# Jib-mounted vacuum sheet loader, 300 kg

**Who and why**
- Builders of laser cutters sell it beside their machines. One operator moves single steel sheets from a stack to the cutting table, guiding them by hand.
- We expect to make 150 a year.

**What it must do**
- Carry one sheet up to 3,000 x 1,500 mm, 8 mm thick and 300 kg.
- Carry the sheet's centre at least 1.9 m from the axis that the arm swings about, over a swing of at least 200 degrees.
- Pick up and set down anywhere from 0.8 to 1.1 m above the floor.
- Raise a sheet 300 mm within 5 s; be ready to lift within 10 s of touching it.
- Still lift a sheet picked 100 mm off centre.
- Need no more than 100 N of push.

**Safety and life**
- EN 13155 and EN 14238; holding force at least twice the load.
- If the air fails, keep the sheet up and gripped for 5 minutes. Warn audibly if the grip fades.
- No single action may release a sheet.
- 250,000 rated lifts.

**Site**
- Indoors, 5 to 40 °C, with cutting dust and oily sheets.
- Shop air at 0.6 to 0.8 MPa through a 12 mm tube, at most 400 l/min of free air. No electrical supply.
- Foundation: eight M20 anchors on a 480 mm circle. Foot within 600 x 600 mm.
- The arm passes over a guard 2.5 m high. Overall height at most 3.8 m.
- Mass at most 600 kg.

**Who makes it**
- A lifting-equipment maker with machining, sheet-metal, welding, painting and assembly shops, and suppliers of castings, forgings, mouldings, extrusions, springs, bearings and pneumatics.

## Design

**What hangs from the arm**

The sheet is 300 kg. I allow 76 kg for whatever grips it, lifts it and rolls along the arm, so the arm carries 376 x 9.81 = 3.69 kN. The brief asks for 1.9 m of reach. I take 2,218 mm, because the anchors seldom end up exactly where the machine's drawing has them. With the arm's own weight that makes about 9.0 kN m at the hinge.

A gantry would carry this easily, but it needs legs around the table, and I have one ring of anchors. So it is a column with a swinging boom.

**Lifting with air alone**

An air hoist could lift the sheet. A cylinder also traps its own air, which can hold the load and power a warning after the supply has failed, so I choose the cylinder. It hangs with the rod upward and the barrel moving, so that its lifting port travels with the operator's valves.

Sheet, frame and barrel weigh 360 kg, or 3.53 kN. An 80 mm bore with a 32 mm rod gives 4,220 mm² x 0.6 MPa = 2.5 kN, too little. A 100 mm bore gives 7,050 mm² and 4.23 kN, with 0.70 kN to spare.

Off-centre sheets eat into that. At 100 mm off, up to 294 N m acts on guides that would be only 42 mm apart at full stroke, and friction would stall the lift. A 125 mm stop tube spreads them to 167 mm. Each then carries 1.76 kN, and at a friction of 0.12 the two cost 0.42 kN.

The stroke is 600 mm, with the cups between 691 and 1,291 mm above the floor. The barrel's foot stands in a tube through the frame, 130 mm below the frame's top, which saves that much height.

**Gripping a sheet that isn't flat**

Eight 200 mm nitrile cups hang from four cross arms under a spine, and nitrile takes the oil. Each seals 29,600 mm², so at 60 kPa it holds 1,770 N. On rigid stems an arching sheet would load the outer cups most. Each stem therefore hangs on a load spring with 240 N of preload that gives up to 14 mm. I estimate 430 N on an outer cup, a factor of 4.1. A light spring lets the cups seat on waves, and a ball lets each tilt 12 degrees.

The inner four can have more to carry. A sheet under 2 m long may miss the outer cups, so the operator shuts those two arms, and it weighs up to 188 kg. That is 462 N a cup, and 235 N more if it lies 100 mm off toward a corner: 697 N, a factor of 2.5. A 140 mm cup holds 846 N, a factor of only 1.2.

Spine and arms are welded tight and double as a vacuum store of about 14 litres. Each arm has its own shut-off valve.

The arms stand 533 mm apart, so that the ends of a thin sheet don't droop far. The outer two hang from dry ends of the spine, each 400 mm long, which add nothing to the room that the ejector must empty. They bend the spine with about 1.1 kN m at the cylinder's tube, 92 MPa in what the tube's hole leaves.

**A boom that the trolley runs inside**

The boom is a 100 x 170 x 6 mm hollow section in S355, slotted 36 mm wide underneath. A trolley on an open beam is easier to fit, but its track collects cutting dust and the hose needs a carrier. Inside, four 60 mm wheels run on the slot's two lips, and two ball bearings guide in the slot with 0.5 mm a side. The supply hose runs coiled on a wire above. The section is hot-finished, so it doesn't spring open when slit. The trolley stops 1,160 mm from the hinge; at 700 mm the frame's end would run into the column even when the frame lies along the boom.

The hinge bearings lie 598 mm apart and each takes 9.0 / 0.598 = 15.1 kN sideways. The slim part is the 60 mm pivot tube between them. If only the 170 mm boom held it, 389 mm would stand free below the upper bearing: 5.9 kN m on 20.2 cm³, or 290 MPa. A second tube, 140 mm high, on top of the boom brings that to 186 MPa. A bent 56 mm brace above it leaves 131 mm free, and 98 MPa. I use both.

**Hinge and column**

Plain bushes would need both brackets bored in line after welding, on a weldment 3.4 m long. Sealed 22207 spherical roller bearings align themselves, so I bore each 40 mm bracket as a loose plate. One 35 mm pin enters from above and one from below. The upper pin stands 20 mm free of its grip, which gives about 73 MPa. The tube rests on the lower bearing and floats 5 mm under the upper, which absorbs the welding scatter.

The column sees about 10.2 kN m, only 16 MPa in a 299 x 10 mm pipe. Stiffness sizes it: it leans 0.0014 rad at the lower bracket, where a 219 mm pipe would lean 0.0038 and make the trolley want to run outward. A 16 mm wall would add 136 kg and break the mass limit. Eight gussets stand between the anchors, of which the most loaded pulls about 10 kN.

With the hinge 240 mm from its axis, the column leaves the boom 240 degrees. At each end a 75 mm rubber stop meets the boom 350 mm from the hinge. If it gives 20 mm, the boom moves 20 x 120 / 350 = 7 mm toward the column, and 8 mm are there.

**Swing and twist**

The rod hangs from the trolley by an M20 rod end in a forked hanger, so that a knock swings the load and bends nothing. Stopping from 1.1 m/s swings it about 17 degrees, and the fork leaves that much. The hanger turns on a 51106 thrust bearing with two plain bushes.

**Logic without electricity**

A pilot-operated check valve on the lifting port is the brake. Below 60 kPa of vacuum, a vacuum switch passes the cylinder's own air to a whistle and blocks the lift. Both act from 0.1 MPa, which takes a sheet of about 12 kg. Cylinder pressure can't tell a sheet from the top stop, where the empty cylinder fills to supply pressure. So an arming valve feeds the switch only when the spine holds at least 2 kPa of vacuum, and the empty head stays silent once the grip is off.

Release takes the grip lever and a confirm button together, and an interlock passes their air only below 0.05 MPa in the cylinder. The grip valve's exhaust on that side is plugged, so the button alone does nothing.

**Making and assembling 150 a year**

At this number I stay with sawn sections, laser-cut plate and turned or milled pieces, welded in jigs. The cylinder, bearings, cups, valves and fittings are bought.

Column and boom are welded and painted separately. On site the column goes onto its anchors, the boom between the brackets, and the pins in. The trolley rolls in from the tip before the screwed tip cap closes the track. Then the cylinder is pinned up and the frame bolted under it. One 10 mm hose climbs the column, passes through the hollow lower pin and follows the boom; a spiral hose takes up the stroke. The lowering button also empties the cylinder for service.

**Check against the brief**

- Payload: not shown; 4.23 kN against 3.53 kN at the lowest supply pressure, but seal friction and the pressure lost in valves and hose still have to be worked out.
- Reach and swing: met, 2,218 mm and 240 degrees, for 1,900 and 200.
- Working heights: met for stiff sheet, 691 to 1,291 mm; to be tested with a full-size 2 mm sheet. At most 800 mm of it overhangs, even 100 mm off centre, and droops about 100 mm, so its ends reach 1,291 - 100 = 1,191 mm; off centre the frame tilts some 2 degrees too, which leaves about 1,130 mm, where 1,100 mm is needed. With the arms 268 mm apart the ends would bend down 200 mm and sink another 140 mm as the sheet tilts over the outer cups, and miss all above about 0.95 m.
- 300 mm in 5 s: to be tested; the speed valve must be set to 80 mm/s to stay within the air supply, which makes 3.8 s.
- Ready in 10 s: to be tested; I estimate 7.5 s.
- 100 mm off centre: to be tested; the guides use 0.42 of the 0.70 kN to spare, and the seals take some of the rest.
- Push: to be tested; I estimate 50 N.
- Holding factor: to be tested, with the load shared by the springs. 100 mm off centre I estimate 1,770 / (430 + 152) = 3.0 on an outer cup under the 300 kg sheet, and 1,770 / 697 = 2.5 on an inner cup under a 2 m sheet.
- Five minutes without air: to be tested; I estimate 8, as the lips of large cups are long and leak more.
- Warning: to be tested; missed for sheets under about 12 kg, which leave the whistle too little pressure, and on the cylinder's lower stop once the cylinder is empty, as the whistle then has no air. A small vessel, filled from the supply through a check valve, must feed whistle and lift block instead; its size has to be worked out, it needs a hand valve that empties it for service, and the whistle will sound briefly at each grip and release.
- No release by a single action: met for blowing off, which takes lever and button. The grip lever alone stops the ejector, though, and the sheet falls once the stored vacuum has leaked away; an interlock must keep the ejector fed while a sheet hangs.
- EN 13155 and EN 14238: to be tested, with a proof load of 125%. EN 13155 also wants the load-bearing parts to bear twice the load without lasting deformation and three times without dropping it, which I have yet to work out.
- Dust, oil and 5 to 40 °C: to be tested.
- Supply: met, a 12 mm inlet and nothing electric.
- 250,000 lifts: to be tested. The payload swings the stress at the brace's weld by about 71 MPa, and at the spine's tube by up to 84 MPa; weld class 63 allows 126 MPa at that count.
- Air: to be tested; I estimate 395 l/min at 0.6 MPa, 140 for the ejector and 255 for lifting at 100 mm/s. Off centre, friction raises that to 420, over the 400 allowed; the speed valve must be set to 80 mm/s, for about 365 l/min and 300 mm in 3.8 s.
- Foot: met, 530 mm square within 600, on the given anchors.
- Guard: met by the boom, whose underside is at 2,850 mm, above its 2,500; the cylinder and frame hang lower and can't pass over it, so the buyer must say where it stands.
- Height: met, 3,435 of 3,800 mm.
- Mass: about 520 of 600 kg by estimate; met.

Some weak spots stay open. The ends of a full-size 2 mm sheet still droop about 100 mm and hang some 1,190 mm above the floor at the top of the stroke, or 1,130 mm off centre. With the trolley in and the boom far round, the sheet can be pushed against the column, and so can a corner of the empty frame once it is turned some 10 degrees from the boom. Nobody may stand between them; two signs on the column say so, one for each side, and the manual must too. Signs alone aren't enough: a rail must keep people out, and the buyer has yet to say where it can go. A load at full reach has a lever of 6.3 to 1 on the slew stops; how far they give under it is still to be calculated. Until the whistle has its vessel, it lasts less long the lower the head hangs, and on the cylinder's lower stop it has no air. There only the two actions guard the release, vessel or not, so a limit valve must block it.

**Not yet in the model below**

- The whistle's vessel: no machine is released without it.
- The ejector's interlock, the limit valve and the rail: likewise.

design.py (build123d, millimetres) builds the pieces and their assembly, and ends with product, the parts list, where each made piece names the folder of its shop programs. Its other words: bodies: what moves as one, the first standing still; joins: how the copies of a body hold; joints: a tree, each at 0 in the pose drawn; holds_by: the pair that keeps a setting, or hand, or load; stops: copies that meet at the end of a range; couples: gears, screws, belts and cables; springs: their two ends; cables: drawn only; order: each copy with the way it comes from, and how far; show: about six seconds of the product at work; stands: false if it is held, hung or bolted down; mounted: what a wall, door or bench holds; carries: the load of its use; yearly: how many are made in a year; spec: the ratings, loads, sizes and flows of such a product; drives: what moves each axis; tools: tool points with their payload. Part 1 of 3:

FILE: design.py
"""Jib-mounted vacuum sheet loader: 300 kg, sheet to 3000 x 1500, hand-guided, air at 0.6 to 0.8 MPa."""

import math

from build123d import *


# Threads: major diameter, pitch
M5, M6, M8, M10, M12 = (5, 0.8), (6, 1), (8, 1.25), (10, 1.5), (12, 1.75)
G18, G14, G38, G12 = (9.73, 0.907), (13.16, 1.337), (16.66, 1.337), (20.96, 1.814)  # pipe threads, ISO 228
SINK = 2.24  # head diameter of ISO 10642 over its thread
CLEAR = {5: 5.5, 6: 6.6, 8: 9, 10: 11}  # clearance holes, ISO 273
PORT_DRILL, PORT_TAP, PORT_DEPTH = 11.8, 10, 16  # a blind G1/4 port
PASSAGE_D = 10  # drilled air ways
WELD_GAP = 0.2  # round a piece that is welded into a hole
CAP_T = 5  # end caps of the hollow sections
LEAD = 1  # lead-in chamfers
RELIEF_W = 3  # thread reliefs of the 1.5 pitches
HOUSING = 0.03  # a housing under the outside of a roller bearing (N7)
BALL_FIT = 0.01  # the tight ring of a ball bearing (k5, K6)
SHAFT_PLAY = 0.04  # a shaft under the bore that it slips into

# Column
HEIGHT = 3435
BASE_W, BASE_T, BASE_R = 530, 20, 5
ANCHOR_D, ANCHOR_PCD = 22, 480  # eight M20 anchors between the gussets
DRAIN_D = 40
COLUMN_D = 299
COLUMN_WALL = 10
GUSSETS, GUSSET_T, GUSSET_H = 8, 12, 375
GUSSET_FOOT, GUSSET_TOP, GUSSET_TOE = 98, 26, 15
GUSSET_SNIPE = 15  # clears the column's weld
BRACKET_T, BRACKET_R, BRACKET_Z = 40, 70, 2785
BRACKET_HORN = 95  # where the lower bracket ends on the column
PIVOT_X = 240
JIG_X, JIG_Y = 170, 55  # two holes that hold a bracket in the jig and on the mill
COLUMN_R = COLUMN_D / 2
COLUMN_L = HEIGHT - BRACKET_T - BASE_T
FLANK = math.degrees(math.acos((COLUMN_R - BRACKET_R) / PIVOT_X))  # the way that a bracket's rear edge faces

# Slew bearings: one in each bracket. They align themselves, so the brackets are bored before they are welded on
SLEW_BORE, SLEW_OD, SLEW_W = 35, 72, 28  # sealed spherical roller bearing 22207
SLEW_RACE_D, SLEW_HUB_D = 64, 45
LOCK_D, LOCK_T, LOCK_SEAT_D, LOCK_HOLE_D = 114, 5, 115, 20  # locking plates shut the pins in
LOCK_PCD, LOCK_TAP, LOCK_DEPTH = 94, 14, 17
PIN_L, PIN_HEAD, PIN_BORE_D = 95, 5, 14  # the supply hose runs through the lower pin
PIN_GROOVE_D, PIN_GROOVE_Z, PIN_GROOVE_W = 34, 57, 18  # for the set screw, wide enough for the weldment's scatter
SET_SCREW_L = 12

# Boom: x from the pivot, z from the underside
BOOM_Z, BOOM_ROOT, BOOM_TIP = 2850, -55, 2410
BOOM_W, BOOM_H, BOOM_R = 100, 170, 12
BOOM_WALL = 6
NOTCH_X, NOTCH_H = 5, 27
ROOM_W, ROOM_X = 76, 40  # lets the torch in to the root plate
SLOT_W, SLOT_X = 36, 1050  # the track's slot
UPPER_END, UPPER_H, UPPER_R = 1440, 140, 10
UPPER_WALL = 5
VENT_D, VENT_X = 6, 700
POST_D = 60
POST_BORE, POST_FLOAT = 28, 5  # it stands on the lower bearing and floats in the upper one
POST_SEAT_D, POST_SEAT, POST_NOSE = 35.1, 72, 2  # each pin lies two diameters deep in it
POST_SCREW, POST_HOSE_D, POST_HOSE_Z = 35, 20, 116
POST_Z = BRACKET_Z + BRACKET_T - BOOM_Z
POST_L = HEIGHT - BRACKET_T - POST_FLOAT - BOOM_Z - POST_Z
BRACE_D, BRACE_X, BRACE_Z, BRACE_START = 56, 1180, 400, 12
BRACE_WALL = 6
BRACE_R = 84  # 1.5 diameters, the tightest that the tube bends
BRACE_DROP = BRACE_Z - BOOM_H - UPPER_WALL / 2  # it is welded into both walls of the upper tube, and so relieves the pivot tube
ROOT_L, ROOT_W, ROOT_T = 115, 86.5, 20  # the root plate enters the narrowest hollow section that EN 10210 allows: it lies on one wall, and the weld fills the gap at the other
ROOT_SCREW_Y, ROOT_TAP, ROOT_DEPTH = 34, 10, 13
TIP_T = 20  # the caps stand outside the hollow section, which then fits the machine's table
TIP_SPIGOT, TIP_SCREW_Y, TIP_TAP, TIP_DEPTH = 22, 26, 13, 16
TIP_PLAY, TIP_R = 3, 12  # the spigot lies on the track, and clears the other walls and the widest corners of EN 10210
TIP_DIMPLE_D, TIP_DIMPLE = 8.5, 2.4  # two set screws hold its top
TRACK_START, TRACK_END, TIP_L = BOOM_ROOT + CAP_T, BOOM_TIP - TIP_T, TIP_SPIGOT + TIP_T
UPPER_L = UPPER_END - CAP_T - TRACK_START
STOP_LEG, STOP_T, STOP_W = 60, 8, 60
STOP_SCREW_X, STOP_SCREW_Y = 25, 18
BUFFER_D, BUFFER_H = 40, 30
BUFFER_STUD, BUFFER_TAP, BUFFER_DEPTH = 10, 12, 15
WIRE_D, WIRE_Z, WIRE_IN = 6, 146, 12  # carries the coiled hose
WIRE_THREAD, WIRE_POCKET_D, WIRE_POCKET = 25, 18, 11
WIRE_X = POST_D / 2 - WIRE_IN
WIRE_L = BOOM_TIP - WIRE_X - 2

# Slew stops: x along the boom as it lies on them, y toward it, both from the column's axis
SLEW = 120  # each way; the boom is then 8 from the column, and the buffer may give 20
PAD_D, PAD_H, PAD_STUD, PAD_REACH = 75, 50, 37, 350  # the buffer meets the seam of both boom tubes this far from the pivot
LUG_T, LUG_R, LUG_H, LUG_END, LUG_TOE = 8, 12, 130, 42, 45  # a folded channel carries it
PAD_X = PAD_REACH + PIVOT_X * math.cos(math.radians(SLEW))
PAD_Y = PIVOT_X * math.sin(math.radians(SLEW)) - BOOM_W / 2 - PAD_H
LUG_START = math.sqrt(COLUMN_R ** 2 - (PAD_Y - LUG_T - LUG_R) ** 2)

# Trolley: x from the hanger, z from the boom's underside
HOIST_X = 2265
NEAREST_X = PIVOT_X + 1160  # keeps the frame's end off the column while the frame lies along the boom
TROLLEY_L, TROLLEY_W, TROLLEY_Z = 240, 36, 12
TROLLEY_H, TROLLEY_BOSS_D, TROLLEY_BLEND = 50, 60, 12
WHEEL_D, WHEEL_W, WHEEL_X = 60, 17, 70
WHEEL_Y, WHEEL_LIP, WHEEL_LIP_D = 20, 2, 30
WHEEL_BEVEL, WHEEL_BEVEL_H = 6, 3  # clears the track's corners
BALL_BORE, BALL_OD, BALL_W, BALL_INNER_D = 15, 35, 11, 21.4  # bearing 6202, ISO 15
BORE_CLIP_D, BORE_CLIP_W = 37, 1.6  # groove to DIN 472
SHAFT_CLIP_D, SHAFT_CLIP_W = 14.3, 1.1  # groove to DIN 471
AXLE_D, AXLE_L, PRESS = 20, 72, 0.04
ROLLER_X, ROLLER_HEAD_D, ROLLER_HEAD = 100, 21, 2
ROLLER_SHANK_D, ROLLER_PIN_L = 12, 66
ROLLER_CLIP_D = 11.5  # groove to DIN 471
THRUST_BORE, THRUST_OD, THRUST_H = 30, 47, 11  # bearing 51106, ISO 104
THRUST_SEAT_D, THRUST_SEAT = 48, 2
BUSH_BORE, BUSH_OD, BUSH_L = 32, 36, 20  # wrapped bushes of the swivel, ISO 3547
AXLE_Z = BOOM_WALL + WHEEL_D / 2
BEARING_Y = WHEEL_Y + WHEEL_LIP
THRUST_Z = TROLLEY_Z + TROLLEY_H - THRUST_SEAT
STOP_X = NEAREST_X - PIVOT_X - TROLLEY_L / 2 - BUFFER_H
FARTHEST_X = PIVOT_X + BOOM_TIP - TIP_L - BUFFER_H - TROLLEY_L / 2

# Hanger: z from its lower face
HANGER_D, HANGER_H, HANGER_GAP, HANGER_EDGE = 65, 76, 2, 2
NECK_D, NECK_THREAD, NECK_THREAD_L = 31.95, (25, 1.5), 15
NECK_NUT_D, NECK_NUT_H = 40, 12
FORK_SLOT, FORK_H, FORK_AF, JOINT_Z = 42, 48, 60, 20  # the rod hangs in a fork by a rod end, so that a knock swings the load and bends nothing
HANGER_PORT_Z = 63
EYE_BORE, EYE_D, EYE_W, EYE_BALL_D, EYE_BALL_W = 20, 46, 18, 34.93, 25  # rod end M20 x 1.5, ISO 12240-4 series K
EYE_L, EYE_TAP, EYE_NECK_D, EYE_AF, EYE_HEX = 77, 33, 27.5, 30, 10
SPACER_D, SPACER_PLAY = 23, 0.1
SWAY = 17  # the thin spacers and the wide fork let the eye tilt so far: the swing of a load that is stopped from 1.1 m/s
FORK_HEAD_D, FORK_HEAD, FORK_PIN_L = 26, 3, 65
FORK_CLIP_D, FORK_CLIP_W = 19, 1.3  # groove to DIN 471
HANGER_Z = BOOM_Z - HANGER_GAP - HANGER_H
NECK_STEP = HANGER_H + HANGER_GAP + THRUST_Z
NECK_SHOULDER = NECK_STEP + THRUST_H
HANGER_L = NECK_SHOULDER + NECK_THREAD_L
SPACER_L = (FORK_SLOT - EYE_BALL_W) / 2 - SPACER_PLAY

# Lift cylinder, bought: z from its foot
ROD_OUT, BARREL_OUT, BARREL_D, ROD_D = 446, 720, 106, 32  # the rod below the hanger, and the barrel above the spine
BORE, STROKE = 100, 600
STOP_TUBE_D, STOP_TUBE = 50, 125  # keeps the rod's bush and the piston's band 167 apart at full stroke, for sheets picked off centre
FOOT_H, PISTON_H, GLAND_H = 40, 35, 50
BAND_W, ROD_BUSH_L, GUIDE_PLAY = 20, 30, 0.07  # both are PTFE-lined
ROD_THREAD, ROD_THREAD_L, ROD_NUT_H, ROD_IN = (20, 1.5), 40, 10, 28
ROD_AF, ROD_FLAT = 27, 14
PORT_Z, PORT_ANGLE, PORT_IN = 24, 73, 12  # from each end; turned aside to pass the spiral hose
PORT_FACE_D, PORT_R = 28, 51
BOLT_PCD, BOLT_TAP = 80, 22
CYLINDER_L = FOOT_H + PISTON_H + STOP_TUBE + STROKE + GLAND_H
GLAND_Z = HANGER_Z - ROD_OUT
FOOT_Z = GLAND_Z - CYLINDER_L
PISTON_Z = FOOT_Z + FOOT_H
ROD_L = HANGER_Z + JOINT_Z - EYE_L + ROD_IN - PISTON_Z

# Cup frame: from the middle of the spine
SPINE_H, SPINE_R, ARM_W, ARM_R = 80, 8, 50, 6
ARM_L, ARM_PITCH, ROW_Y = 830, 533, 290
SPINE_W, SPINE_WALL, ARM_WALL = 140, 4, 3
HUB_D, HUB_WALL, HUB_PROUD = 114.3, 2.9, 6  # the cylinder's foot stands in a tube through the sealed spine
HUB_WINDOW_D, FLOOR_D, FLOOR_T, FLOOR_HOLE_D = 30, 124, 12, 30
VALVE_Z, ARM_PORT_Y = -16, 175  # each arm is sealed, and has its own valve and hose behind the spine
BOSS_D, BOSS_L, BOSS_OUT = 18, 11, 5
EJECTOR_PORT, RELIEF_PORT, RELEASE_PORT, MONITOR_PORT = (-268, 10), (268, 0), (60, -16), (60, 16)  # x and z in the spine's back
ARMING_PORT = (120, 0)  # its two tubes pass between monitor and release interlock
GAUGE_TAP = (-40, -15)  # in the spine's front
SUPPLY_X, SUPPLY_Y, SUPPLY_Z = -32, 40, 12  # a block on the spine's back takes the spiral hose
SUPPLY_W, SUPPLY_L, SUPPLY_H = 25, 55, 16
SPINE_Z, PORT_Y = GLAND_Z - BARREL_OUT - SPINE_H / 2, SPINE_W / 2 + BOSS_OUT
SPINE_L = 844  # the part that holds vacuum
SPINE_END_L = (3 * ARM_PITCH + ARM_W - SPINE_L) / 2 - 2 * CAP_T  # dry ends carry the outer arms
HUB_L = SPINE_Z + SPINE_H / 2 + HUB_PROUD - FOOT_Z
ARM_Z = -(SPINE_H + ARM_W) / 2
ARMS_X = [(k - 1.5) * ARM_PITCH for k in range(4)]
CUPS = [(x, y) for x in ARMS_X for y in (-ROW_Y, ROW_Y)]
VALVES_X = [-342, -194, 194, 342]
SPINE_PORTS = [*[(x, VALVE_Z) for x in VALVES_X], EJECTOR_PORT, RELIEF_PORT, RELEASE_PORT, MONITOR_PORT, ARMING_PORT]

# Cups and stems: z from the arm's underside
CUP_D, CUP_TOP_D, CUP_H = 200, 66, 46
CUP_DROP, GUIDE_D = 139, 28
CUP_BALL_D, CUP_BALL_Z, CUP_NECK_D, CUP_TILT = 20, 36, 11, 12  # each cup follows the sheet on a ball
CUP_AF, CUP_COLLAR, CUP_COLLAR_GAP = 24, 14, 4
CUP_THREAD, CUP_THREAD_L = (12, 1.5), 11
STEM_D, STEM_PLAY, STEM_BORE, STEM_UPPER_D = 12, 0.08, 6, 14
STEM_HEAD_D, STEM_HEAD, STEM_AF, STEM_THREAD_L = 18, 6, 15, 14
STEM_RISE, STEM_SINK = 12, 14  # against the light spring as the cup lands, and against the load spring
RING_CORD, RING_GROOVE_W, RING_GROOVE, STEM_RING = 1.5, 2.1, 1.2, 76  # O-ring and its groove, ISO 3601
HOLDER_FOOT, HOLDER_WALL, HOLDER_LIP, HOLDER_TAP = 68, 3.5, 5, 19
GUIDE_FLANGE, GUIDE_NOSE_D, GUIDE_THREAD, GUIDE_SPIGOT = 12, 20.4, (25, 1.5), 16
GUIDE_AF, GUIDE_FLAT_L, GUIDE_MOUTH_D, GUIDE_MOUTH = 24, 10, 13, 5  # the mouth clears the stem's thread
SPRING_OD, SPRING_WIRE, SPRING_COILS, SPRING_FREE = 26, 2, 8, 58  # the head's own weight presses all eight home
LOAD_OD, LOAD_WIRE, LOAD_COILS, LOAD_FREE, LOAD_L = 22, 3.5, 11, 79, 68  # 240 to 550 N: the outer cups give, so that the inner ones carry too
SEAT_D, SEAT_BORE, SEAT_T = 23, 14.2, 3
COLLAR_Z = CUP_COLLAR_GAP + CUP_COLLAR - CUP_DROP
SPRING_L = -COLLAR_Z - HOLDER_FOOT - GUIDE_FLANGE
GUIDE_NOSE = SPRING_L - STEM_RISE
GUIDE_TOP = GUIDE_SPIGOT - HOLDER_FOOT
SEAT_Z = GUIDE_TOP + LOAD_L
HOLDER_DEPTH = HOLDER_FOOT + SEAT_Z + SEAT_T
STEM_Z = COLLAR_Z - CUP_THREAD_L
STEM_L = SEAT_Z + SEAT_T + STEM_HEAD - STEM_Z
CUP_Z = SPINE_Z + ARM_Z - ARM_W / 2 - CUP_DROP - CUP_H

# Control box: y from its rear face, z from its underside
BOX_Y, BOX_W, BOX_D = -315, 236, 185
BOX_H, BOX_FRONT, BOX_DECK = 68, 42, 140
SHEET_T, BEND_R, BOX_LIP = 2, 2, 22
BOX_GAP, LIP_RELIEF = 0.3, 4
BOX_SCREW_X, BOX_SCREW_Y, CLINCH_D = 90, 14, 6.4
GROMMET_D, GROMMET_X, HOSE_PITCH = 46, -84, 10
TOGGLE_X, TOGGLE_NOSE, GAUGE_D = 85, (22, 1.5), 40  # levers and gauge face the operator on the slope
TOGGLE_W, TOGGLE_H, TOGGLE_DEPTH, TOGGLE_PORTS = 36, 26, 43, [(0, 22), (-9, 37), (9, 37)]  # supply and two outlets: across and deep
BUTTON_X, BUTTON_NOSE, BUTTON_W, BUTTON_H, BUTTON_DEPTH = 43, (16, 1), 28, 20, 40  # both buttons lie in the front, guarded by the handle
BUTTON_PITCH, GAUGE_PORT, COLLAR_H, LEVER_PIVOT = 14, 30, 5, 4
HANDLE_D, HANDLE_WALL, HANDLE_W, HANDLE_OUT, HANDLE_R = 20, 2, 200, 70, 40
PANEL_PLAY = 0.4
HOOD_W = BOX_W - 2 * SHEET_T - 2 * BOX_GAP
BOX_Z = 2 - SPINE_H / 2
DUCT_Z = BOX_Z + BOX_H / 2  # the height of the control arm and of the grommet beside it

# Air supply on the back of the column, above the sweep of frame and sheet
REGULATOR_Z, REGULATOR_OUT, REGULATOR_W = 1860, 52, 64
REGULATOR_NOSE, REGULATOR_PORT = (42, 1.5), 30
SHELF_T, SHELF_W, SHELF_H = 3, 70, 85
SHELF_L, SHELF_SCREWS = 88, (30, 70)
CLIPS_Z, CLIP_REACH, CLIP_OUT = (2100, 2380, 2660), 17, 6.5

# Warning signs on the column, one for each side that the boom swings to, above the sweep of frame and sheet
SIGN_W, SIGN_H, SIGN_T = 100, 150, 2
SIGN_Z, SIGN_ANGLE, SIGN_SCREWS = 1765, 60, (-60, 60)

UP, DOWN = (Align.CENTER, Align.CENTER, Align.MIN), (Align.CENTER, Align.CENTER, Align.MAX)
X, Y, Z = Vector(1, 0, 0), Vector(0, 1, 0), Vector(0, 0, 1)


def toward(angle):
    return Vector(math.cos(math.radians(angle)), math.sin(math.radians(angle)), 0)


def facing(origin, z_dir, x_dir=None):
    return Location(Plane(origin=origin, x_dir=x_dir, z_dir=z_dir))


def half_section(*points):
    """The section of a round piece, from points (diameter, z)."""
    with BuildSketch(Plane.XZ) as section:
        Polygon(*[(d / 2, z) for d, z in points], align=None)
    return section.sketch


def box_section(plane, w, h, wall, r):
    with BuildSketch(plane) as section:
        RectangleRounded(w, h, r)
        RectangleRounded(w - 2 * wall, h - 2 * wall, r - wall, mode=Mode.SUBTRACT)
    return section.sketch


def drill(d, depth):
    """A drilled hole with its point, down from each current location."""
    point = d / 2 / math.tan(math.radians(59))
    Cylinder(d / 2, depth, align=DOWN, mode=Mode.SUBTRACT)
    with Locations((0, 0, -depth)):
        Cone(0, d / 2, point, align=DOWN, mode=Mode.SUBTRACT)


def pocket(d, depth):
    Cylinder(d / 2, depth, align=DOWN, mode=Mode.SUBTRACT)


def core(thread):
    return {G14: PORT_DRILL, M8: 6.8, M12: 10.2}.get(thread, thread[0] - thread[1])


def tap(thread, length, depth):
    pocket(thread[0], length)
    drill(core(thread), depth)


def sink(thread, depth):
    pocket(CLEAR[thread[0]], depth)
    Cone(0, SINK * thread[0] / 2, SINK * thread[0] / 2, align=DOWN, mode=Mode.SUBTRACT)


def lead_in(d, width=LEAD / 2):
    Cone(d / 2, d / 2 + width, width, align=DOWN, mode=Mode.SUBTRACT)


def groove(inner, outer, z, width):
    revolve(half_section((inner, z), (outer, z), (outer, z + width), (inner, z + width)), Axis.Z, mode=Mode.SUBTRACT)


def hexagon(across, z, height, mode=Mode.ADD):
    with BuildSketch(Plane.XY.offset(z)) as section:
        RegularPolygon(across / 2, 6, major_radius=False)
    extrude(section.sketch, amount=height, mode=mode)


# ---------------------------------------------------------------- column

def make_base_plate():
    with BuildPart() as plate:
        with BuildSketch():
            RectangleRounded(BASE_W, BASE_W, BASE_R)
            Circle(DRAIN_D / 2, mode=Mode.SUBTRACT)
            with PolarLocations(ANCHOR_PCD / 2, GUSSETS, start_angle=180 / GUSSETS):
                Circle(ANCHOR_D / 2, mode=Mode.SUBTRACT)
        extrude(amount=BASE_T)
    return plate.part


COLUMN_HOLES = [*[(90, REGULATOR_Z + z, M6) for z in SHELF_SCREWS], *[(90, z, M6) for z in CLIPS_Z],
                *[(side * SIGN_ANGLE, SIGN_Z + z, M6) for side in (-1, 1) for z in SIGN_SCREWS]]


def make_column():
    with BuildPart() as column:
        with BuildSketch():
            Circle(COLUMN_R)
            Circle(COLUMN_R - COLUMN_WALL, mode=Mode.SUBTRACT)
        extrude(amount=COLUMN_L)
        for angle, z, thread in COLUMN_HOLES:  # regulator shelf, hose clips and signs
            with Locations(facing(toward(angle) * COLUMN_R + Z * (z - BASE_T), toward(angle))):
                pocket(thread[0], COLUMN_WALL + 1)
    return column.part


def make_gusset():
    with BuildPart() as gusset:
        with BuildSketch():
            Polygon((GUSSET_SNIPE, 0), (GUSSET_FOOT, 0), (GUSSET_FOOT, GUSSET_TOE), (GUSSET_TOP, GUSSET_H), (0, GUSSET_H), (0, GUSSET_SNIPE), align=None)
        extrude(amount=GUSSET_T)
    return gusset.part


def bracket_outline():
    with BuildSketch() as outline:
        Circle(COLUMN_R)
        with Locations((PIVOT_X, 0)):
            Circle(BRACKET_R)
        Polygon(toward(-FLANK) * COLUMN_R, X * PIVOT_X + toward(-FLANK) * BRACKET_R, X * PIVOT_X + toward(FLANK) * BRACKET_R, toward(FLANK) * COLUMN_R, align=None)
    return outline.sketch


LOCK_SCREWS = [toward(45 + 90 * k) * LOCK_PCD / 2 for k in range(4)]


def bearing_seat():
    """From a bracket's outer face: the locking plate's recess, a shoulder, and the bearing's bore."""
    pocket(LOCK_SEAT_D, LOCK_T)
    pocket(SLEW_RACE_D, BRACKET_T)
    with Locations(*[at - Z * LOCK_T for at in LOCK_SCREWS]):
        tap(M6, LOCK_TAP, LOCK_DEPTH)
    with Locations(facing((0, 0, -BRACKET_T), -Z)):
        pocket(SLEW_OD - HOUSING, SLEW_W)
        lead_in(SLEW_OD - HOUSING, LEAD)


JIG_HOLES = [(JIG_X, side * JIG_Y) for side in (-1, 1)]


def make_top_bracket():
    with BuildPart() as bracket:
        extrude(bracket_outline(), amount=BRACKET_T)
        with Locations(*JIG_HOLES):
            Hole(CLEAR[6] / 2)
        with Locations((PIVOT_X, 0, BRACKET_T)):
            bearing_seat()
    return bracket.part


def make_lower_bracket():
    with BuildPart() as bracket:
        with BuildSketch():
            add(bracket_outline())
            Circle(COLUMN_R + WELD_GAP, mode=Mode.SUBTRACT)
            split(bisect_by=Plane.YZ.offset(BRACKET_HORN))
        extrude(amount=BRACKET_T)
        with Locations(*JIG_HOLES):
            Hole(CLEAR[6] / 2)
        with Locations(facing((PIVOT_X, 0, 0), -Z, X)):
            bearing_seat()
    return bracket.part


def make_locking_plate():
    with BuildPart() as plate:
        Cylinder(LOCK_D / 2, LOCK_T, align=UP)
        Hole(LOCK_HOLE_D / 2)
        with Locations(*[at + Z * LOCK_T for at in LOCK_SCREWS]):
            sink(M6, LOCK_T)
    return plate.part


PIN_D = SLEW_BORE - SHAFT_PLAY / 2
PIN_OUTSIDE = [(SLEW_HUB_D - 2 * LEAD, -PIN_HEAD), (SLEW_HUB_D, LEAD - PIN_HEAD), (SLEW_HUB_D, 0), (PIN_D, 0), (PIN_D, PIN_L - 3 * LEAD), (PIN_D - 2 * LEAD, PIN_L)]


def make_slew_pin():
    with BuildPart() as pin:
        revolve(half_section(*PIN_OUTSIDE, (PIN_BORE_D, PIN_L), (PIN_BORE_D, -PIN_HEAD)), Axis.Z)
        groove(PIN_GROOVE_D, SLEW_HUB_D, PIN_GROOVE_Z, PIN_GROOVE_W)
        with Locations((0, 0, PIN_L), facing((0, 0, -PIN_HEAD), -Z)):
            lead_in(PIN_BORE_D, LEAD)
    return pin.part


def lug_plan():
    """A stop bracket from above: its flanges are coped to the column."""
    with BuildSketch() as plan:
        Polygon((LUG_START, 0), (COLUMN_R + 2 * LUG_T, 0), (PAD_X + LUG_END, PAD_Y - LUG_TOE), (PAD_X + LUG_END, PAD_Y), (LUG_START, PAD_Y), align=None)
        Circle(COLUMN_R, mode=Mode.SUBTRACT)
    return plan.sketch


def make_stop_bracket():
    with BuildPart() as bracket:
        with BuildSketch(Plane.YZ) as section:
            Rectangle(2 * PAD_Y, LUG_H)
            fillet(section.vertices(), LUG_R + LUG_T)
            offset(amount=-LUG_T, mode=Mode.SUBTRACT)
        extrude(amount=PAD_X + LUG_END)
        extrude(lug_plan(), amount=LUG_H, both=True, mode=Mode.INTERSECT)
        with Locations(facing((PAD_X, PAD_Y, 0), Y)):
            pocket(M12[0], LUG_T)
    return bracket.part


def make_regulator_shelf():
    with BuildPart() as shelf:
        with BuildSketch(Plane.YZ) as side:
            Polygon((0, 0), (SHELF_L, 0), (SHELF_L, SHELF_T), (SHELF_T, SHELF_T), (SHELF_T, SHELF_H), (0, SHELF_H), align=None)
            fillet(side.vertices().sort_by_distance((SHELF_T, SHELF_T, 0))[0], SHELF_T)
            fillet(side.vertices().sort_by_distance((0, 0, 0))[0], 2 * SHELF_T)
        extrude(amount=SHELF_W / 2, both=True)
        with Locations((0, REGULATOR_OUT, SHELF_T)):
            pocket(REGULATOR_NOSE[0] + PANEL_PLAY, SHELF_T)
        with Locations(*[facing((0, SHELF_T, z), Y) for z in SHELF_SCREWS]):
            pocket(CLEAR[6], SHELF_T)
    return shelf.part


# ---------------------------------------------------------------- boom

TIP_SCREWS = [(TRACK_END - TIP_SPIGOT / 2, side * TIP_SCREW_Y) for side in (-1, 1)]
STOP_SCREWS = [(STOP_X - STOP_SCREW_X, side * STOP_SCREW_Y) for side in (-1, 1)]


def make_boom():
    with BuildPart() as boom:
        extrude(box_section(Plane((TRACK_START, 0, BOOM_H / 2), Y, X), BOOM_W, BOOM_H, BOOM_WALL, BOOM_R), amount=TRACK_END - TRACK_START)
        with Locations((NOTCH_X, 0, 0)):
            Box(NOTCH_X - BOOM_ROOT, BOOM_W, NOTCH_H, align=(Align.MAX, Align.CENTER, Align.MIN), mode=Mode.SUBTRACT)
        with BuildSketch():
            SlotCenterPoint((0, 0), (ROOM_X, 0), ROOM_W)
            SlotCenterPoint((BOOM_TIP, 0), (SLOT_X, 0), SLOT_W)
        extrude(amount=BOOM_WALL, mode=Mode.SUBTRACT)
        with Locations((0, 0, BOOM_H)):
            pocket(POST_D + 2 * WELD_GAP, BOOM_WALL)
        with Locations(*[(x, y, BOOM_H) for x, y in TIP_SCREWS]):
            pocket(M8[0], BOOM_WALL)
        with Locations(*[facing((x, y, 0), -Z) for x, y in TIP_SCREWS + STOP_SCREWS]):
            sink(M6, BOOM_WALL)
    return boom.part


def make_upper_tube():
    with BuildPart() as tube:
        extrude(box_section(Plane((TRACK_START, 0, UPPER_H / 2), Y, X), BOOM_W, UPPER_H, UPPER_WALL, UPPER_R), amount=UPPER_L)
        with Locations((0, 0, UPPER_H)):
            pocket(POST_D + 2 * WELD_GAP, UPPER_H)
        with Locations((BRACE_X, 0, UPPER_H)):
            pocket(BRACE_D + 2 * WELD_GAP, UPPER_H)
        with Locations(facing((VENT_X, BOOM_W / 2, UPPER_H / 2), Y)):
            pocket(VENT_D, UPPER_WALL)
    return tube.part


def make_upper_tube_cap():
    with BuildPart() as cap:
        with BuildSketch():
            RectangleRounded(BOOM_W, UPPER_H, UPPER_R)
        extrude(amount=CAP_T)
    return cap.part


ROOT_SCREWS = [(side * ROOT_SCREW_Y, NOTCH_H + ROOT_T / 2 - BOOM_H / 2) for side in (-1, 1)]


def make_root_cap():
    with BuildPart() as cap:
        with BuildSketch():
            RectangleRounded(BOOM_W, BOOM_H, BOOM_R)
            split(bisect_by=Plane((0, NOTCH_H - BOOM_H / 2, 0), z_dir=Y))
        extrude(amount=CAP_T)
        with Locations(*[(x, y, CAP_T) for x, y in ROOT_SCREWS]):
            sink(M5, CAP_T)
    return cap.part


TIP_W, TIP_H = BOOM_W - 2 * BOOM_WALL - TIP_PLAY, BOOM_H - 2 * BOOM_WALL - TIP_PLAY
TIP_FOOT = BOOM_WALL - BOOM_H / 2


def make_tip_cap():
    with BuildPart() as cap:
        with BuildSketch():
            with Locations((0, TIP_FOOT + TIP_H / 2)):
                RectangleRounded(TIP_W, TIP_H, TIP_R)
        extrude(amount=TIP_SPIGOT)
        with BuildSketch(Plane.XY.offset(TIP_SPIGOT)):
            RectangleRounded(BOOM_W, BOOM_H, BOOM_R)
        extrude(amount=TIP_T)
        chamfer(cap.edges().group_by(Axis.Z)[0], LEAD)
        with Locations((0, WIRE_Z - BOOM_H / 2, TIP_L)):
            pocket(CLEAR[6], TIP_L)
            pocket(WIRE_POCKET_D, WIRE_POCKET)
        with Locations(facing((0, AXLE_Z - BOOM_H / 2, 0), -Z)):
            tap(M8, BUFFER_TAP, BUFFER_DEPTH)
        with Locations(*[facing((side * TIP_SCREW_Y, TIP_FOOT, TIP_SPIGOT / 2), -Y) for side in (-1, 1)]):
            tap(M6, TIP_TAP, TIP_DEPTH)
        with Locations(*[facing((side * TIP_SCREW_Y, TIP_FOOT + TIP_H, TIP_SPIGOT / 2), Y) for side in (-1, 1)]):
            drill(TIP_DIMPLE_D, TIP_DIMPLE)
    return cap.part


POST_END = [(SLEW_HUB_D, 0), (SLEW_HUB_D, POST_NOSE), (POST_D - 2 * LEAD, POST_NOSE), (POST_D, POST_NOSE + LEAD)]
POST_SOCKET = [(POST_SEAT_D + 2 * LEAD, 0), (POST_SEAT_D, LEAD), (POST_SEAT_D, POST_SEAT), (POST_BORE, POST_SEAT)]
POST_SCREWS_Z = [POST_SCREW, POST_L - POST_SCREW]


def make_pivot_tube():
    half = [*POST_SOCKET[::-1], *POST_END]
    with BuildPart() as tube:
        revolve(half_section(*half, *[(d, POST_L - z) for d, z in half[::-1]]), Axis.Z)
        with Locations(facing((POST_D / 2, 0, WIRE_Z - POST_Z), X)):
            pocket(M6[0], POST_D / 2)
        with Locations(facing((POST_D / 2, 0, POST_HOSE_Z - POST_Z), X)):
            pocket(POST_HOSE_D, POST_D / 2)
        with Locations(*[facing((0, POST_D / 2, z), Y) for z in POST_SCREWS_Z]):
            pocket(M8[0], POST_D / 2)
    return tube.part


def make_root_plate():
    with BuildPart() as plate:
        with BuildSketch():
            with Locations((TRACK_START + ROOT_L / 2, (BOOM_W - ROOT_W) / 2 - BOOM_WALL)):
                RectangleRounded(ROOT_L, ROOT_W, LEAD)
            Circle(POST_D / 2 + WELD_GAP, mode=Mode.SUBTRACT)
        extrude(amount=ROOT_T)
        with Locations(*[facing((TRACK_START, side * ROOT_SCREW_Y, ROOT_T / 2), -X) for side in (-1, 1)]):
            tap(M5, ROOT_TAP, ROOT_DEPTH)
    return plate.part


def make_brace():
    with BuildPart() as brace:
        with BuildLine():
            FilletPolyline((BRACE_START, 0, 0), (BRACE_X, 0, 0), (BRACE_X, 0, -BRACE_DROP), radius=BRACE_R)
        with BuildSketch(Plane.YZ.offset(BRACE_START)):
            Circle(BRACE_D / 2)
            Circle(BRACE_D / 2 - BRACE_WALL, mode=Mode.SUBTRACT)
        sweep()
        Cylinder(POST_D / 2, 2 * BRACE_D, mode=Mode.SUBTRACT)  # coped to the pivot tube
        with Locations(facing((VENT_X, 0, -BRACE_D / 2), -Z)):
            pocket(VENT_D, BRACE_D / 2)
    return brace.part


def make_track_stop():
    with BuildPart() as stop:
        with BuildSketch(Plane.XZ):
            Polygon((0, 0), (STOP_LEG, 0), (STOP_LEG, STOP_T), (STOP_T, STOP_T), (STOP_T, STOP_LEG), (0, STOP_LEG), align=None)
        extrude(amount=STOP_W / 2, both=True)
        with Locations(*[(STOP_SCREW_X, side * STOP_SCREW_Y, STOP_T) for side in (-1, 1)]):
            pocket(M6[0], STOP_T)
        with Locations(facing((0, 0, AXLE_Z - BOOM_WALL), -X)):
            pocket(M8[0], STOP_T)
    return stop.part


def make_hose_wire():
    with BuildPart() as wire:
        Cylinder(WIRE_D / 2, WIRE_L, align=UP)
    return wire.part


# ---------------------------------------------------------------- trolley and hanger

def make_trolley_body():
    with BuildPart() as body:
        with BuildSketch() as plan:
            RectangleRounded(TROLLEY_L, TROLLEY_W, 3)
            Circle(TROLLEY_BOSS_D / 2)
            fillet(plan.vertices().filter_by(lambda v: abs(v.X) < TROLLEY_BOSS_D / 2 and abs(abs(v.Y) - TROLLEY_W / 2) < 0.01), TROLLEY_BLEND)
        extrude(amount=TROLLEY_H)
        with Locations((0, 0, TROLLEY_H)):
            pocket(BUSH_OD, TROLLEY_H)
            pocket(THRUST_SEAT_D, THRUST_SEAT)
        with Locations((0, 0, TROLLEY_H - THRUST_SEAT), facing((0, 0, 0), -Z)):
            lead_in(BUSH_OD)
        with Locations(*[facing((side * WHEEL_X, TROLLEY_W / 2, AXLE_Z - TROLLEY_Z), Y) for side in (-1, 1)]):
            pocket(AXLE_D, TROLLEY_W)
            lead_in(AXLE_D)
        with Locations(*[facing((side * ROLLER_X, 0, 0), -Z) for side in (-1, 1)]):
            pocket(ROLLER_SHANK_D, TROLLEY_H)
            lead_in(ROLLER_SHANK_D)
    return body.part


AXLE_END = [(AXLE_D + PRESS, BEARING_Y - LEAD), (AXLE_D + PRESS - LEAD, BEARING_Y), (BALL_BORE, BEARING_Y), (BALL_BORE, AXLE_L / 2 - LEAD / 2), (BALL_BORE - LEAD, AXLE_L / 2)]


def make_axle():
    with BuildPart() as axle:
        revolve(half_section((0, 0), (AXLE_D + PRESS, 0), *AXLE_END, (0, AXLE_L / 2)), Axis.Z)
        groove(SHAFT_CLIP_D, AXLE_D, BEARING_Y + BALL_W, SHAFT_CLIP_W)
        mirror(about=Plane.XY)
    return axle.part


WHEEL_OUTSIDE = [(WHEEL_D - 2 * LEAD, 0), (WHEEL_D, LEAD), (WHEEL_D, WHEEL_W - WHEEL_BEVEL), (WHEEL_D - 2 * WHEEL_BEVEL_H, WHEEL_W)]
WHEEL_INSIDE = [(BALL_OD + LEAD, WHEEL_W), (BALL_OD - BALL_FIT, WHEEL_W - LEAD / 2), (BALL_OD - BALL_FIT, WHEEL_LIP), (WHEEL_LIP_D, WHEEL_LIP), (WHEEL_LIP_D, 0)]


def make_wheel():
    with BuildPart() as wheel:
        revolve(half_section(*WHEEL_OUTSIDE, *WHEEL_INSIDE), Axis.Z)
        groove(WHEEL_LIP_D, BORE_CLIP_D, WHEEL_LIP + BALL_W, BORE_CLIP_W)
    return wheel.part


ROLLER_PIN = [(ROLLER_HEAD_D, -ROLLER_HEAD), (ROLLER_HEAD_D, 0), (BALL_BORE, 0), (BALL_BORE, TROLLEY_Z - LEAD / 2), (BALL_BORE - LEAD, TROLLEY_Z),
              (ROLLER_SHANK_D - SHAFT_PLAY, TROLLEY_Z), (ROLLER_SHANK_D - SHAFT_PLAY, ROLLER_PIN_L - LEAD), (ROLLER_SHANK_D - LEAD, ROLLER_PIN_L)]


def make_roller_pin():
    with BuildPart() as pin:
        revolve(half_section((0, -ROLLER_HEAD), *ROLLER_PIN, (0, ROLLER_PIN_L)), Axis.Z)
        groove(ROLLER_CLIP_D, ROLLER_HEAD_D, TROLLEY_Z + TROLLEY_H, SHAFT_CLIP_W)
    return pin.part


HANGER_OUTSIDE = [(HANGER_D - 2 * HANGER_EDGE, 0), (HANGER_D, HANGER_EDGE), (HANGER_D, HANGER_H - LEAD), (HANGER_D - 2 * LEAD, HANGER_H)]
NECK_OUTSIDE = [(NECK_D, HANGER_H), (NECK_D, NECK_STEP - LEAD), (THRUST_BORE + BALL_FIT, NECK_STEP), (THRUST_BORE + BALL_FIT, NECK_SHOULDER - LEAD / 2), (THRUST_BORE - LEAD, NECK_SHOULDER),
                (NECK_THREAD[0], NECK_SHOULDER), (NECK_THREAD[0], HANGER_L - LEAD), (NECK_THREAD[0] - 2 * LEAD, HANGER_L)]
HANGER_WAY = HANGER_L - HANGER_PORT_Z + PASSAGE_D / 2


def relief(thread):
    return thread[0] - 1.5 * thread[1]


def make_hanger():
    with BuildPart() as hanger:
        revolve(half_section((0, 0), *HANGER_OUTSIDE, *NECK_OUTSIDE, (0, HANGER_L)), Axis.Z)
        groove(relief(NECK_THREAD), NECK_D, NECK_SHOULDER, RELIEF_W)
        Box(2 * HANGER_D, FORK_AF, HANGER_L, align=UP, mode=Mode.INTERSECT)  # flats for the pin, the elbow and a spanner
        Box(2 * HANGER_D, FORK_SLOT, FORK_H, align=UP, mode=Mode.SUBTRACT)
        with Locations(facing((0, -FORK_AF / 2, JOINT_Z), -Y)):
            pocket(EYE_BORE, FORK_AF)
            lead_in(EYE_BORE)
        with Locations((0, 0, HANGER_L)):
            tap(G14, PORT_TAP, PORT_DEPTH)
            drill(PASSAGE_D, HANGER_WAY)
        with Locations(facing((0, FORK_AF / 2, HANGER_PORT_Z), Y)):
            tap(G14, PORT_TAP, FORK_AF / 2)
    return hanger.part


FORK_PIN = [(FORK_HEAD_D, -FORK_HEAD), (FORK_HEAD_D, 0), (EYE_BORE - SHAFT_PLAY, 0), (EYE_BORE - SHAFT_PLAY, FORK_PIN_L - LEAD), (EYE_BORE - 2 * LEAD, FORK_PIN_L)]


def make_hanger_pin():
    with BuildPart() as pin:
        revolve(half_section((0, -FORK_HEAD), *FORK_PIN, (0, FORK_PIN_L)), Axis.Z)
        groove(FORK_CLIP_D, FORK_HEAD_D, FORK_AF, FORK_CLIP_W)
    return pin.part


def make_hanger_spacer():
    return ring(EYE_BORE + SPACER_PLAY, SPACER_D, SPACER_L)


# ---------------------------------------------------------------- cup frame

def make_spine():
    with BuildPart() as spine:
        extrude(box_section(Plane.YZ, SPINE_W, SPINE_H, SPINE_WALL, SPINE_R), amount=SPINE_L / 2, both=True)
        Cylinder(HUB_D / 2 + WELD_GAP, SPINE_H, mode=Mode.SUBTRACT)
        with Locations(*[facing((x, SPINE_W / 2, z), Y) for x, z in SPINE_PORTS], facing((GAUGE_TAP[0], -SPINE_W / 2, GAUGE_TAP[1]), -Y)):
            pocket(BOSS_D + WELD_GAP, SPINE_WALL)
    return spine.part


def make_spine_cap():
    with BuildPart() as cap:
        with BuildSketch():
            RectangleRounded(SPINE_W, SPINE_H, SPINE_R)
        extrude(amount=CAP_T)
    return cap.part


def make_spine_end():
    with BuildPart() as end:
        extrude(box_section(Plane.XY, SPINE_W, SPINE_H, SPINE_WALL, SPINE_R), amount=SPINE_END_L)
        with Locations(facing((SPINE_W / 2, 0, SPINE_END_L / 2), X)):
            pocket(VENT_D, SPINE_WALL)
    return end.part


def make_hub():
    with BuildPart() as hub:
        add(ring(HUB_D - 2 * HUB_WALL, HUB_D, HUB_L))
        with Locations(facing((HUB_D / 2, 0, PORT_Z), X)):  # for the cylinder's lower port
            pocket(HUB_WINDOW_D, HUB_D / 2)
    return hub.part


BOLTS = [toward(45 + 90 * k) * BOLT_PCD / 2 for k in range(4)]


def make_hub_floor():
    with BuildPart() as floor:
        Cylinder(FLOOR_D / 2, FLOOR_T, align=UP)
        Hole(FLOOR_HOLE_D / 2)
        with Locations(*[facing(at, -Z) for at in BOLTS]):
            sink(M10, FLOOR_T)
    return floor.part


def make_supply_block():
    with BuildPart() as block:
        Box(SUPPLY_W, SUPPLY_L, SUPPLY_H, align=(Align.CENTER, Align.MIN, Align.MIN))
        with Locations((0, SUPPLY_Y, SUPPLY_H)):
            pocket(G14[0], SUPPLY_H)
    return block.part


def make_port_boss():
    return ring(G14[0], BOSS_D, BOSS_L)


def make_cross_arm():
    with BuildPart() as arm:
        extrude(box_section(Plane.XZ, ARM_W, ARM_W, ARM_WALL, ARM_R), amount=ARM_L / 2, both=True)
        with Locations(*[facing((0, side * ROW_Y, -ARM_W / 2), -Z) for side in (-1, 1)]):
            pocket(GUIDE_D + WELD_GAP, ARM_WALL)
        with Locations((0, ARM_PORT_Y, ARM_W / 2)):
            pocket(BOSS_D + WELD_GAP, ARM_WALL)
    return arm.part


def make_arm_cap():
    with BuildPart() as cap:
        with BuildSketch():
            RectangleRounded(ARM_W, ARM_W, ARM_R)
        extrude(amount=CAP_T)
    return cap.part


def make_control_arm():
    with BuildPart() as arm:
        extrude(box_section(Plane((0, BOX_Y, 0), Z, Y), ARM_W, ARM_W, ARM_WALL, ARM_R), amount=-SPINE_W / 2 - BOX_Y)
    return arm.part


HOOD_LINE = [(-BOX_LIP, SHEET_T), (0, SHEET_T), (0, BOX_H), (-BOX_DECK, BOX_H), (-BOX_D, BOX_FRONT), (-BOX_D, SHEET_T), (BOX_LIP - BOX_D, SHEET_T)]
BOX_SCREWS = [(side * BOX_SCREW_X, y) for side in (-1, 1) for y in (-BOX_SCREW_Y, BOX_SCREW_Y - BOX_D)]
SLOPE = Vector(0, BOX_D - BOX_DECK, BOX_H - BOX_FRONT)
SLOPE_FACE = facing(Vector(0, -BOX_D, BOX_FRONT) + SLOPE / 2, X.cross(SLOPE), X)
REAR_HOLES = [(GROMMET_X, GROMMET_D), (0, VENT_D)]  # the small holes vent the control arm and the handle
SLOPE_HOLES = [(0, GAUGE_D + PANEL_PLAY), *[(side * TOGGLE_X, TOGGLE_NOSE[0] + PANEL_PLAY) for side in (-1, 1)]]
FRONT_HOLES = [hole for side in (-1, 1) for hole in ((side * BUTTON_X, BUTTON_NOSE[0] + PANEL_PLAY), (side * HANDLE_W / 2, VENT_D))]


def make_control_box():
    with BuildPart() as hood:
        with BuildSketch(Plane.YZ) as side:
            Polygon(*HOOD_LINE[1:-1], align=None)
            fillet(side.vertices(), BEND_R + SHEET_T)
            offset(amount=-SHEET_T, mode=Mode.SUBTRACT)
            with Locations((-BOX_D / 2, SHEET_T)):
                Rectangle(BOX_D - 2 * BOX_LIP, 4 * SHEET_T, mode=Mode.SUBTRACT)
        extrude(amount=HOOD_W / 2, both=True)
        with Locations(*[(side * HOOD_W / 2, -BOX_D / 2, 0) for side in (-1, 1)]):  # the lips stop short of the tray's bends
            Box(2 * LIP_RELIEF, BOX_D, 2 * SHEET_T + BEND_R, align=UP, mode=Mode.SUBTRACT)
        for wall, holes in ((facing((0, 0, BOX_H / 2), Y, X), REAR_HOLES), (SLOPE_FACE, SLOPE_HOLES), (facing((0, -BOX_D, BOX_FRONT / 2), -Y, X), FRONT_HOLES)):
            for x, d in holes:
                with Locations(wall * Pos(x, 0, 0)):
                    pocket(d, SHEET_T)
        with Locations(*[(x, y, 2 * SHEET_T) for x, y in BOX_SCREWS]):
            pocket(CLINCH_D, SHEET_T)
    return hood.part


TRAY_SIDE = [(0, 0), (0, BOX_H), (-BOX_DECK, BOX_H), (-BOX_D, BOX_FRONT), (-BOX_D, 0)]


def make_control_tray():
    with BuildPart() as tray:
        with BuildSketch(Plane.XZ) as front:
            Rectangle(BOX_W, 2 * BOX_H, align=(Align.CENTER, Align.MIN))
            fillet(front.vertices().group_by(Axis.Y)[0], BEND_R + SHEET_T)
            offset(amount=-SHEET_T, mode=Mode.SUBTRACT)
        extrude(amount=BOX_D)
        with BuildSketch(Plane.YZ) as side:
            Polygon(*TRAY_SIDE, align=None)
            fillet(side.vertices().filter_by(lambda v: v.Y > 0), BEND_R + SHEET_T)
        extrude(amount=BOX_W, both=True, mode=Mode.INTERSECT)
        with Locations(*[(x, y, SHEET_T) for x, y in BOX_SCREWS]):
            pocket(CLEAR[5], SHEET_T)
    return tray.part


def make_handle():
    with BuildPart() as handle:
        with BuildLine():
            FilletPolyline((-HANDLE_W / 2, 0), (-HANDLE_W / 2, -HANDLE_OUT), (HANDLE_W / 2, -HANDLE_OUT), (HANDLE_W / 2, 0), radius=HANDLE_R)
        with BuildSketch(Plane.XZ):
            with Locations((-HANDLE_W / 2, 0)):
                Circle(HANDLE_D / 2)
                Circle(HANDLE_D / 2 - HANDLE_WALL, mode=Mode.SUBTRACT)
        sweep()
    return handle.part


def make_cup_holder():
    with BuildPart() as holder:
        add(ring(GUIDE_D - 2 * HOLDER_WALL, GUIDE_D, HOLDER_DEPTH + HOLDER_LIP))
        with Locations(facing((0, 0, 0), -Z)):
            pocket(GUIDE_THREAD[0], HOLDER_TAP)
            pocket(core(GUIDE_THREAD), HOLDER_DEPTH)  # the spring's seat rests against the end of this bore
    return holder.part


GUIDE_FOOT = -GUIDE_FLANGE - GUIDE_NOSE

GUIDE_OUTSIDE = [(GUIDE_NOSE_D - LEAD, GUIDE_FOOT), (GUIDE_NOSE_D, GUIDE_FOOT + LEAD / 2), (GUIDE_NOSE_D, -GUIDE_FLANGE), (GUIDE_D, -GUIDE_FLANGE), (GUIDE_D, 0), (GUIDE_THREAD[0], 0),
                 (GUIDE_THREAD[0], GUIDE_SPIGOT - LEAD), (GUIDE_THREAD[0] - 2 * LEAD, GUIDE_SPIGOT)]
GUIDE_INSIDE = [(STEM_D + LEAD, GUIDE_SPIGOT), (STEM_D, GUIDE_SPIGOT - LEAD), (STEM_D, GUIDE_FOOT + GUIDE_MOUTH), (GUIDE_MOUTH_D, GUIDE_FOOT + GUIDE_MOUTH), (GUIDE_MOUTH_D, GUIDE_FOOT)]


def make_stem_guide():
    with BuildPart() as guide:
        revolve(half_section(*GUIDE_OUTSIDE, *GUIDE_INSIDE), Axis.Z)
        groove(relief(GUIDE_THREAD), GUIDE_D, 0, RELIEF_W)
        with Locations(*[(side * GUIDE_AF, 0, -GUIDE_FLANGE) for side in (-1, 1)]):  # spanner flats
            Box(GUIDE_AF, GUIDE_D, GUIDE_FLAT_L, align=UP, mode=Mode.SUBTRACT)
    return guide.part


STEM_STEP = GUIDE_TOP + STEM_SINK - STEM_Z  # lands on the guide before the load spring is solid, or if it breaks
STEM_OUTSIDE = [(CUP_THREAD[0] - 2 * LEAD, 0), (CUP_THREAD[0], LEAD), (CUP_THREAD[0], STEM_THREAD_L), (STEM_D - STEM_PLAY, STEM_THREAD_L), (STEM_D - STEM_PLAY, STEM_STEP), (STEM_UPPER_D, STEM_STEP),
                (STEM_UPPER_D, STEM_L - STEM_HEAD), (STEM_HEAD_D, STEM_L - STEM_HEAD), (STEM_HEAD_D, STEM_L - LEAD), (STEM_HEAD_D - 2 * LEAD, STEM_L)]
STEM_RING_Z = -STEM_RING - STEM_Z


def make_cup_stem():
    with BuildPart() as stem:
        revolve(half_section(*STEM_OUTSIDE, (STEM_BORE, STEM_L), (STEM_BORE, 0)), Axis.Z)
        groove(STEM_D - 2 * RING_GROOVE, STEM_D, STEM_RING_Z - RING_GROOVE_W / 2, RING_GROOVE_W)
        with Locations(*[(side * STEM_AF, 0, STEM_L) for side in (-1, 1)]):  # spanner flats
            Box(STEM_AF, STEM_HEAD_D, STEM_HEAD, align=DOWN, mode=Mode.SUBTRACT)
    return stem.part


def make_spring_seat():
    return ring(SEAT_BORE, SEAT_D, SEAT_T)


def make_load_spring():
    return ring(LOAD_OD - 2 * LOAD_WIRE, LOAD_OD, LOAD_L)


def make_stem_spring():
    return ring(SPRING_OD - 2 * SPRING_WIRE, SPRING_OD, SPRING_L)


# ---------------------------------------------------------------- bought: fasteners, bearings and seals

def ring(inner, outer, height):
    with BuildPart() as part:
        Cylinder(outer / 2, height, align=UP)
        Cylinder(inner / 2, height, align=UP, mode=Mode.SUBTRACT)
    return part.part


def split_ring(inner, outer, height, gap):
    with BuildPart() as part:
        add(ring(inner, outer, height))
        Box(outer, gap, height, align=(Align.MIN, Align.CENTER, Align.MIN), mode=Mode.SUBTRACT)
    return part.part


def o_ring(bore, cord):
    with BuildPart() as part:
        Torus((bore + cord) / 2, cord / 2)
    return part.part


def shank(d, length):
    return [(0, -length), (0.8 * d, -length), (d, 0.1 * d - length)]


def sunk_screw(d, length, key):
    with BuildPart() as screw:
        revolve(half_section(*shank(d, length), (d, (1 - SINK) * d / 2), (SINK * d, 0), (0, 0)), Axis.Z)
        hexagon(key, 0, -0.4 * d, Mode.SUBTRACT)
    return screw.part


def button_screw(d, length, head, height, key):
    with BuildPart() as screw:
        revolve(half_section(*shank(d, length), (d, 0), (head, 0), (head, 0.15 * height), (0.85 * head, 0.55 * height), (0.5 * head, height), (0, height)), Axis.Z)
        hexagon(key, height, -0.6 * height, Mode.SUBTRACT)
    return screw.part


def set_screw(d, length):
    with BuildPart() as screw:
        revolve(half_section(*shank(d, length), (d, 0), (0, 0)), Axis.Z)
        hexagon(d / 2, 0, -0.4 * length, Mode.SUBTRACT)
    return screw.part


def hex_nut(d, across, height):
    with BuildPart() as nut:
        hexagon(across, 0, height)
        Cylinder(d / 2, height, align=UP, mode=Mode.SUBTRACT)
    return nut.part


def make_wire_nut():
    with BuildPart() as nut:
        add(ring(M6[0], 9.4, 7))
        add(hex_nut(M6[0], 10, 5.2))
    return nut.part


def make_clinch_nut():
    with BuildPart() as nut:
        revolve(half_section((5, -0.9), (CLINCH_D, -0.9), (CLINCH_D, 0), (8.7, 0), (8.7, 2), (5, 2)), Axis.Z)
    return nut.part


def make_neck_nut():
    with BuildPart() as nut:
        add(ring(NECK_THREAD[0], NECK_NUT_D, NECK_NUT_H))
        with Locations((0, 0, NECK_NUT_H)):
            with PolarLocations(NECK_NUT_D / 2, 4):
                Box(4, 5, 8, align=DOWN, mode=Mode.SUBTRACT)
    return nut.part


def make_slew_bearing_outer():
    with BuildPart() as outer:
        Cylinder(SLEW_OD / 2, SLEW_W)
        chamfer(outer.edges().filter_by(GeomType.CIRCLE), LEAD)
        Sphere((SLEW_RACE_D + SHAFT_PLAY) / 2, mode=Mode.SUBTRACT)
    return outer.part


def make_slew_bearing_inner():
    with BuildPart() as inner:
        Sphere(SLEW_RACE_D / 2)
        Cylinder(SLEW_OD / 2, SLEW_W - 2 * LEAD, mode=Mode.INTERSECT)
        Cylinder(SLEW_HUB_D / 2, SLEW_W)
        Cylinder(SLEW_BORE / 2, SLEW_W, mode=Mode.SUBTRACT)
        chamfer(inner.edges().filter_by(GeomType.CIRCLE).group_by(SortBy.RADIUS)[0], LEAD)
    return inner.part


def make_rod_end():
    with BuildPart() as body:
        with Locations(facing((0, 0, 0), Y)):
            Cylinder(EYE_D / 2, EYE_W)
        fillet(body.edges().filter_by(GeomType.CIRCLE), 0.15 * EYE_W)
        with Locations((0, 0, -EYE_L)):
            Cylinder(EYE_NECK_D / 2, EYE_L - (EYE_BALL_D + EYE_D) / 4, align=UP)
        hexagon(EYE_AF, -EYE_L, EYE_HEX)
        with Locations(facing((0, 0, -EYE_L), -Z)):
            pocket(ROD_THREAD[0], EYE_TAP)
        Sphere((EYE_BALL_D + SHAFT_PLAY) / 2, mode=Mode.SUBTRACT)
    return body.part


def make_rod_end_ball():
    with BuildPart() as ball:
        Sphere(EYE_BALL_D / 2)
        Cylinder(EYE_D / 2, EYE_BALL_W, mode=Mode.INTERSECT)
        Cylinder(EYE_BORE / 2, EYE_BALL_W, mode=Mode.SUBTRACT)
    return ball.part


def thrust_washer(bore):
    with BuildPart() as washer:
        add(ring(bore, THRUST_OD, 3.7))
        with Locations((0, 0, THRUST_H / 2)):
            Torus((THRUST_BORE + THRUST_OD) / 4, 3.2, mode=Mode.SUBTRACT)
    return washer.part


def make_thrust_race():
    with BuildPart() as race:
        add(thrust_washer(THRUST_BORE + 2))
    return race.part


def make_thrust_balls():
    with BuildPart() as balls:
        add(thrust_washer(THRUST_BORE))
        with Locations((0, 0, THRUST_H / 2 - 0.1)):
            with PolarLocations((THRUST_BORE + THRUST_OD) / 4, 17):
                Sphere(3.28)
    return balls.part


def buffer_stud(d, thread, length):
    with BuildPart() as stud:
        revolve(half_section(*shank(thread[0], length), (thread[0], 0), (d, 0), (d, 2), (0, 2)), Axis.Z)
    return stud.part


def buffer_rubber(d, height):
    with BuildPart() as rubber:
        with BuildSketch(Plane.XY.offset(2)):
            Circle(d / 2)
        extrude(amount=height - 2)
        fillet(rubber.edges().sort_by(Axis.Z)[-1], 2)
    return rubber.part


def grommet(hole, panel, barb):
    bore, rim, lip = hole - 7, hole + 6, 1.5
    with BuildPart() as part:
        revolve(half_section((bore, -panel - lip), (hole, -panel - lip), (hole + 2 * barb, -panel), (hole, -panel), (hole, 0), (rim, 0), (rim, lip), (bore, lip)), Axis.Z)
    return part.part


def make_warning_sign():
    with BuildPart() as sign:
        with BuildSketch():
            RectangleRounded(SIGN_W, SIGN_H, 5)
        extrude(amount=SIGN_T)
        with Locations(*[(0, y, SIGN_T) for y in SIGN_SCREWS]):
            pocket(CLEAR[6], SIGN_T)
    return sign.part


def make_hose_clip():
    with BuildPart() as clip:
        with BuildSketch(Plane.XZ):
            with Locations((CLIP_REACH, CLIP_OUT)):
                Circle(CLIP_OUT)
            with Locations((-7, 0)):
                Rectangle(CLIP_REACH + 7, 1.5, align=(Align.MIN, Align.MIN))
            with Locations((CLIP_REACH, CLIP_OUT)):
                Circle(5.2, mode=Mode.SUBTRACT)
        extrude(amount=6, both=True)
        Cylinder(CLEAR[6] / 2, 4, mode=Mode.SUBTRACT)
    return clip.part


CUP_CORE = [(CUP_NECK_D, 20), (50, 20), (60, 12), (146, 12), (146, 15), (CUP_TOP_D - 10, CUP_H)]
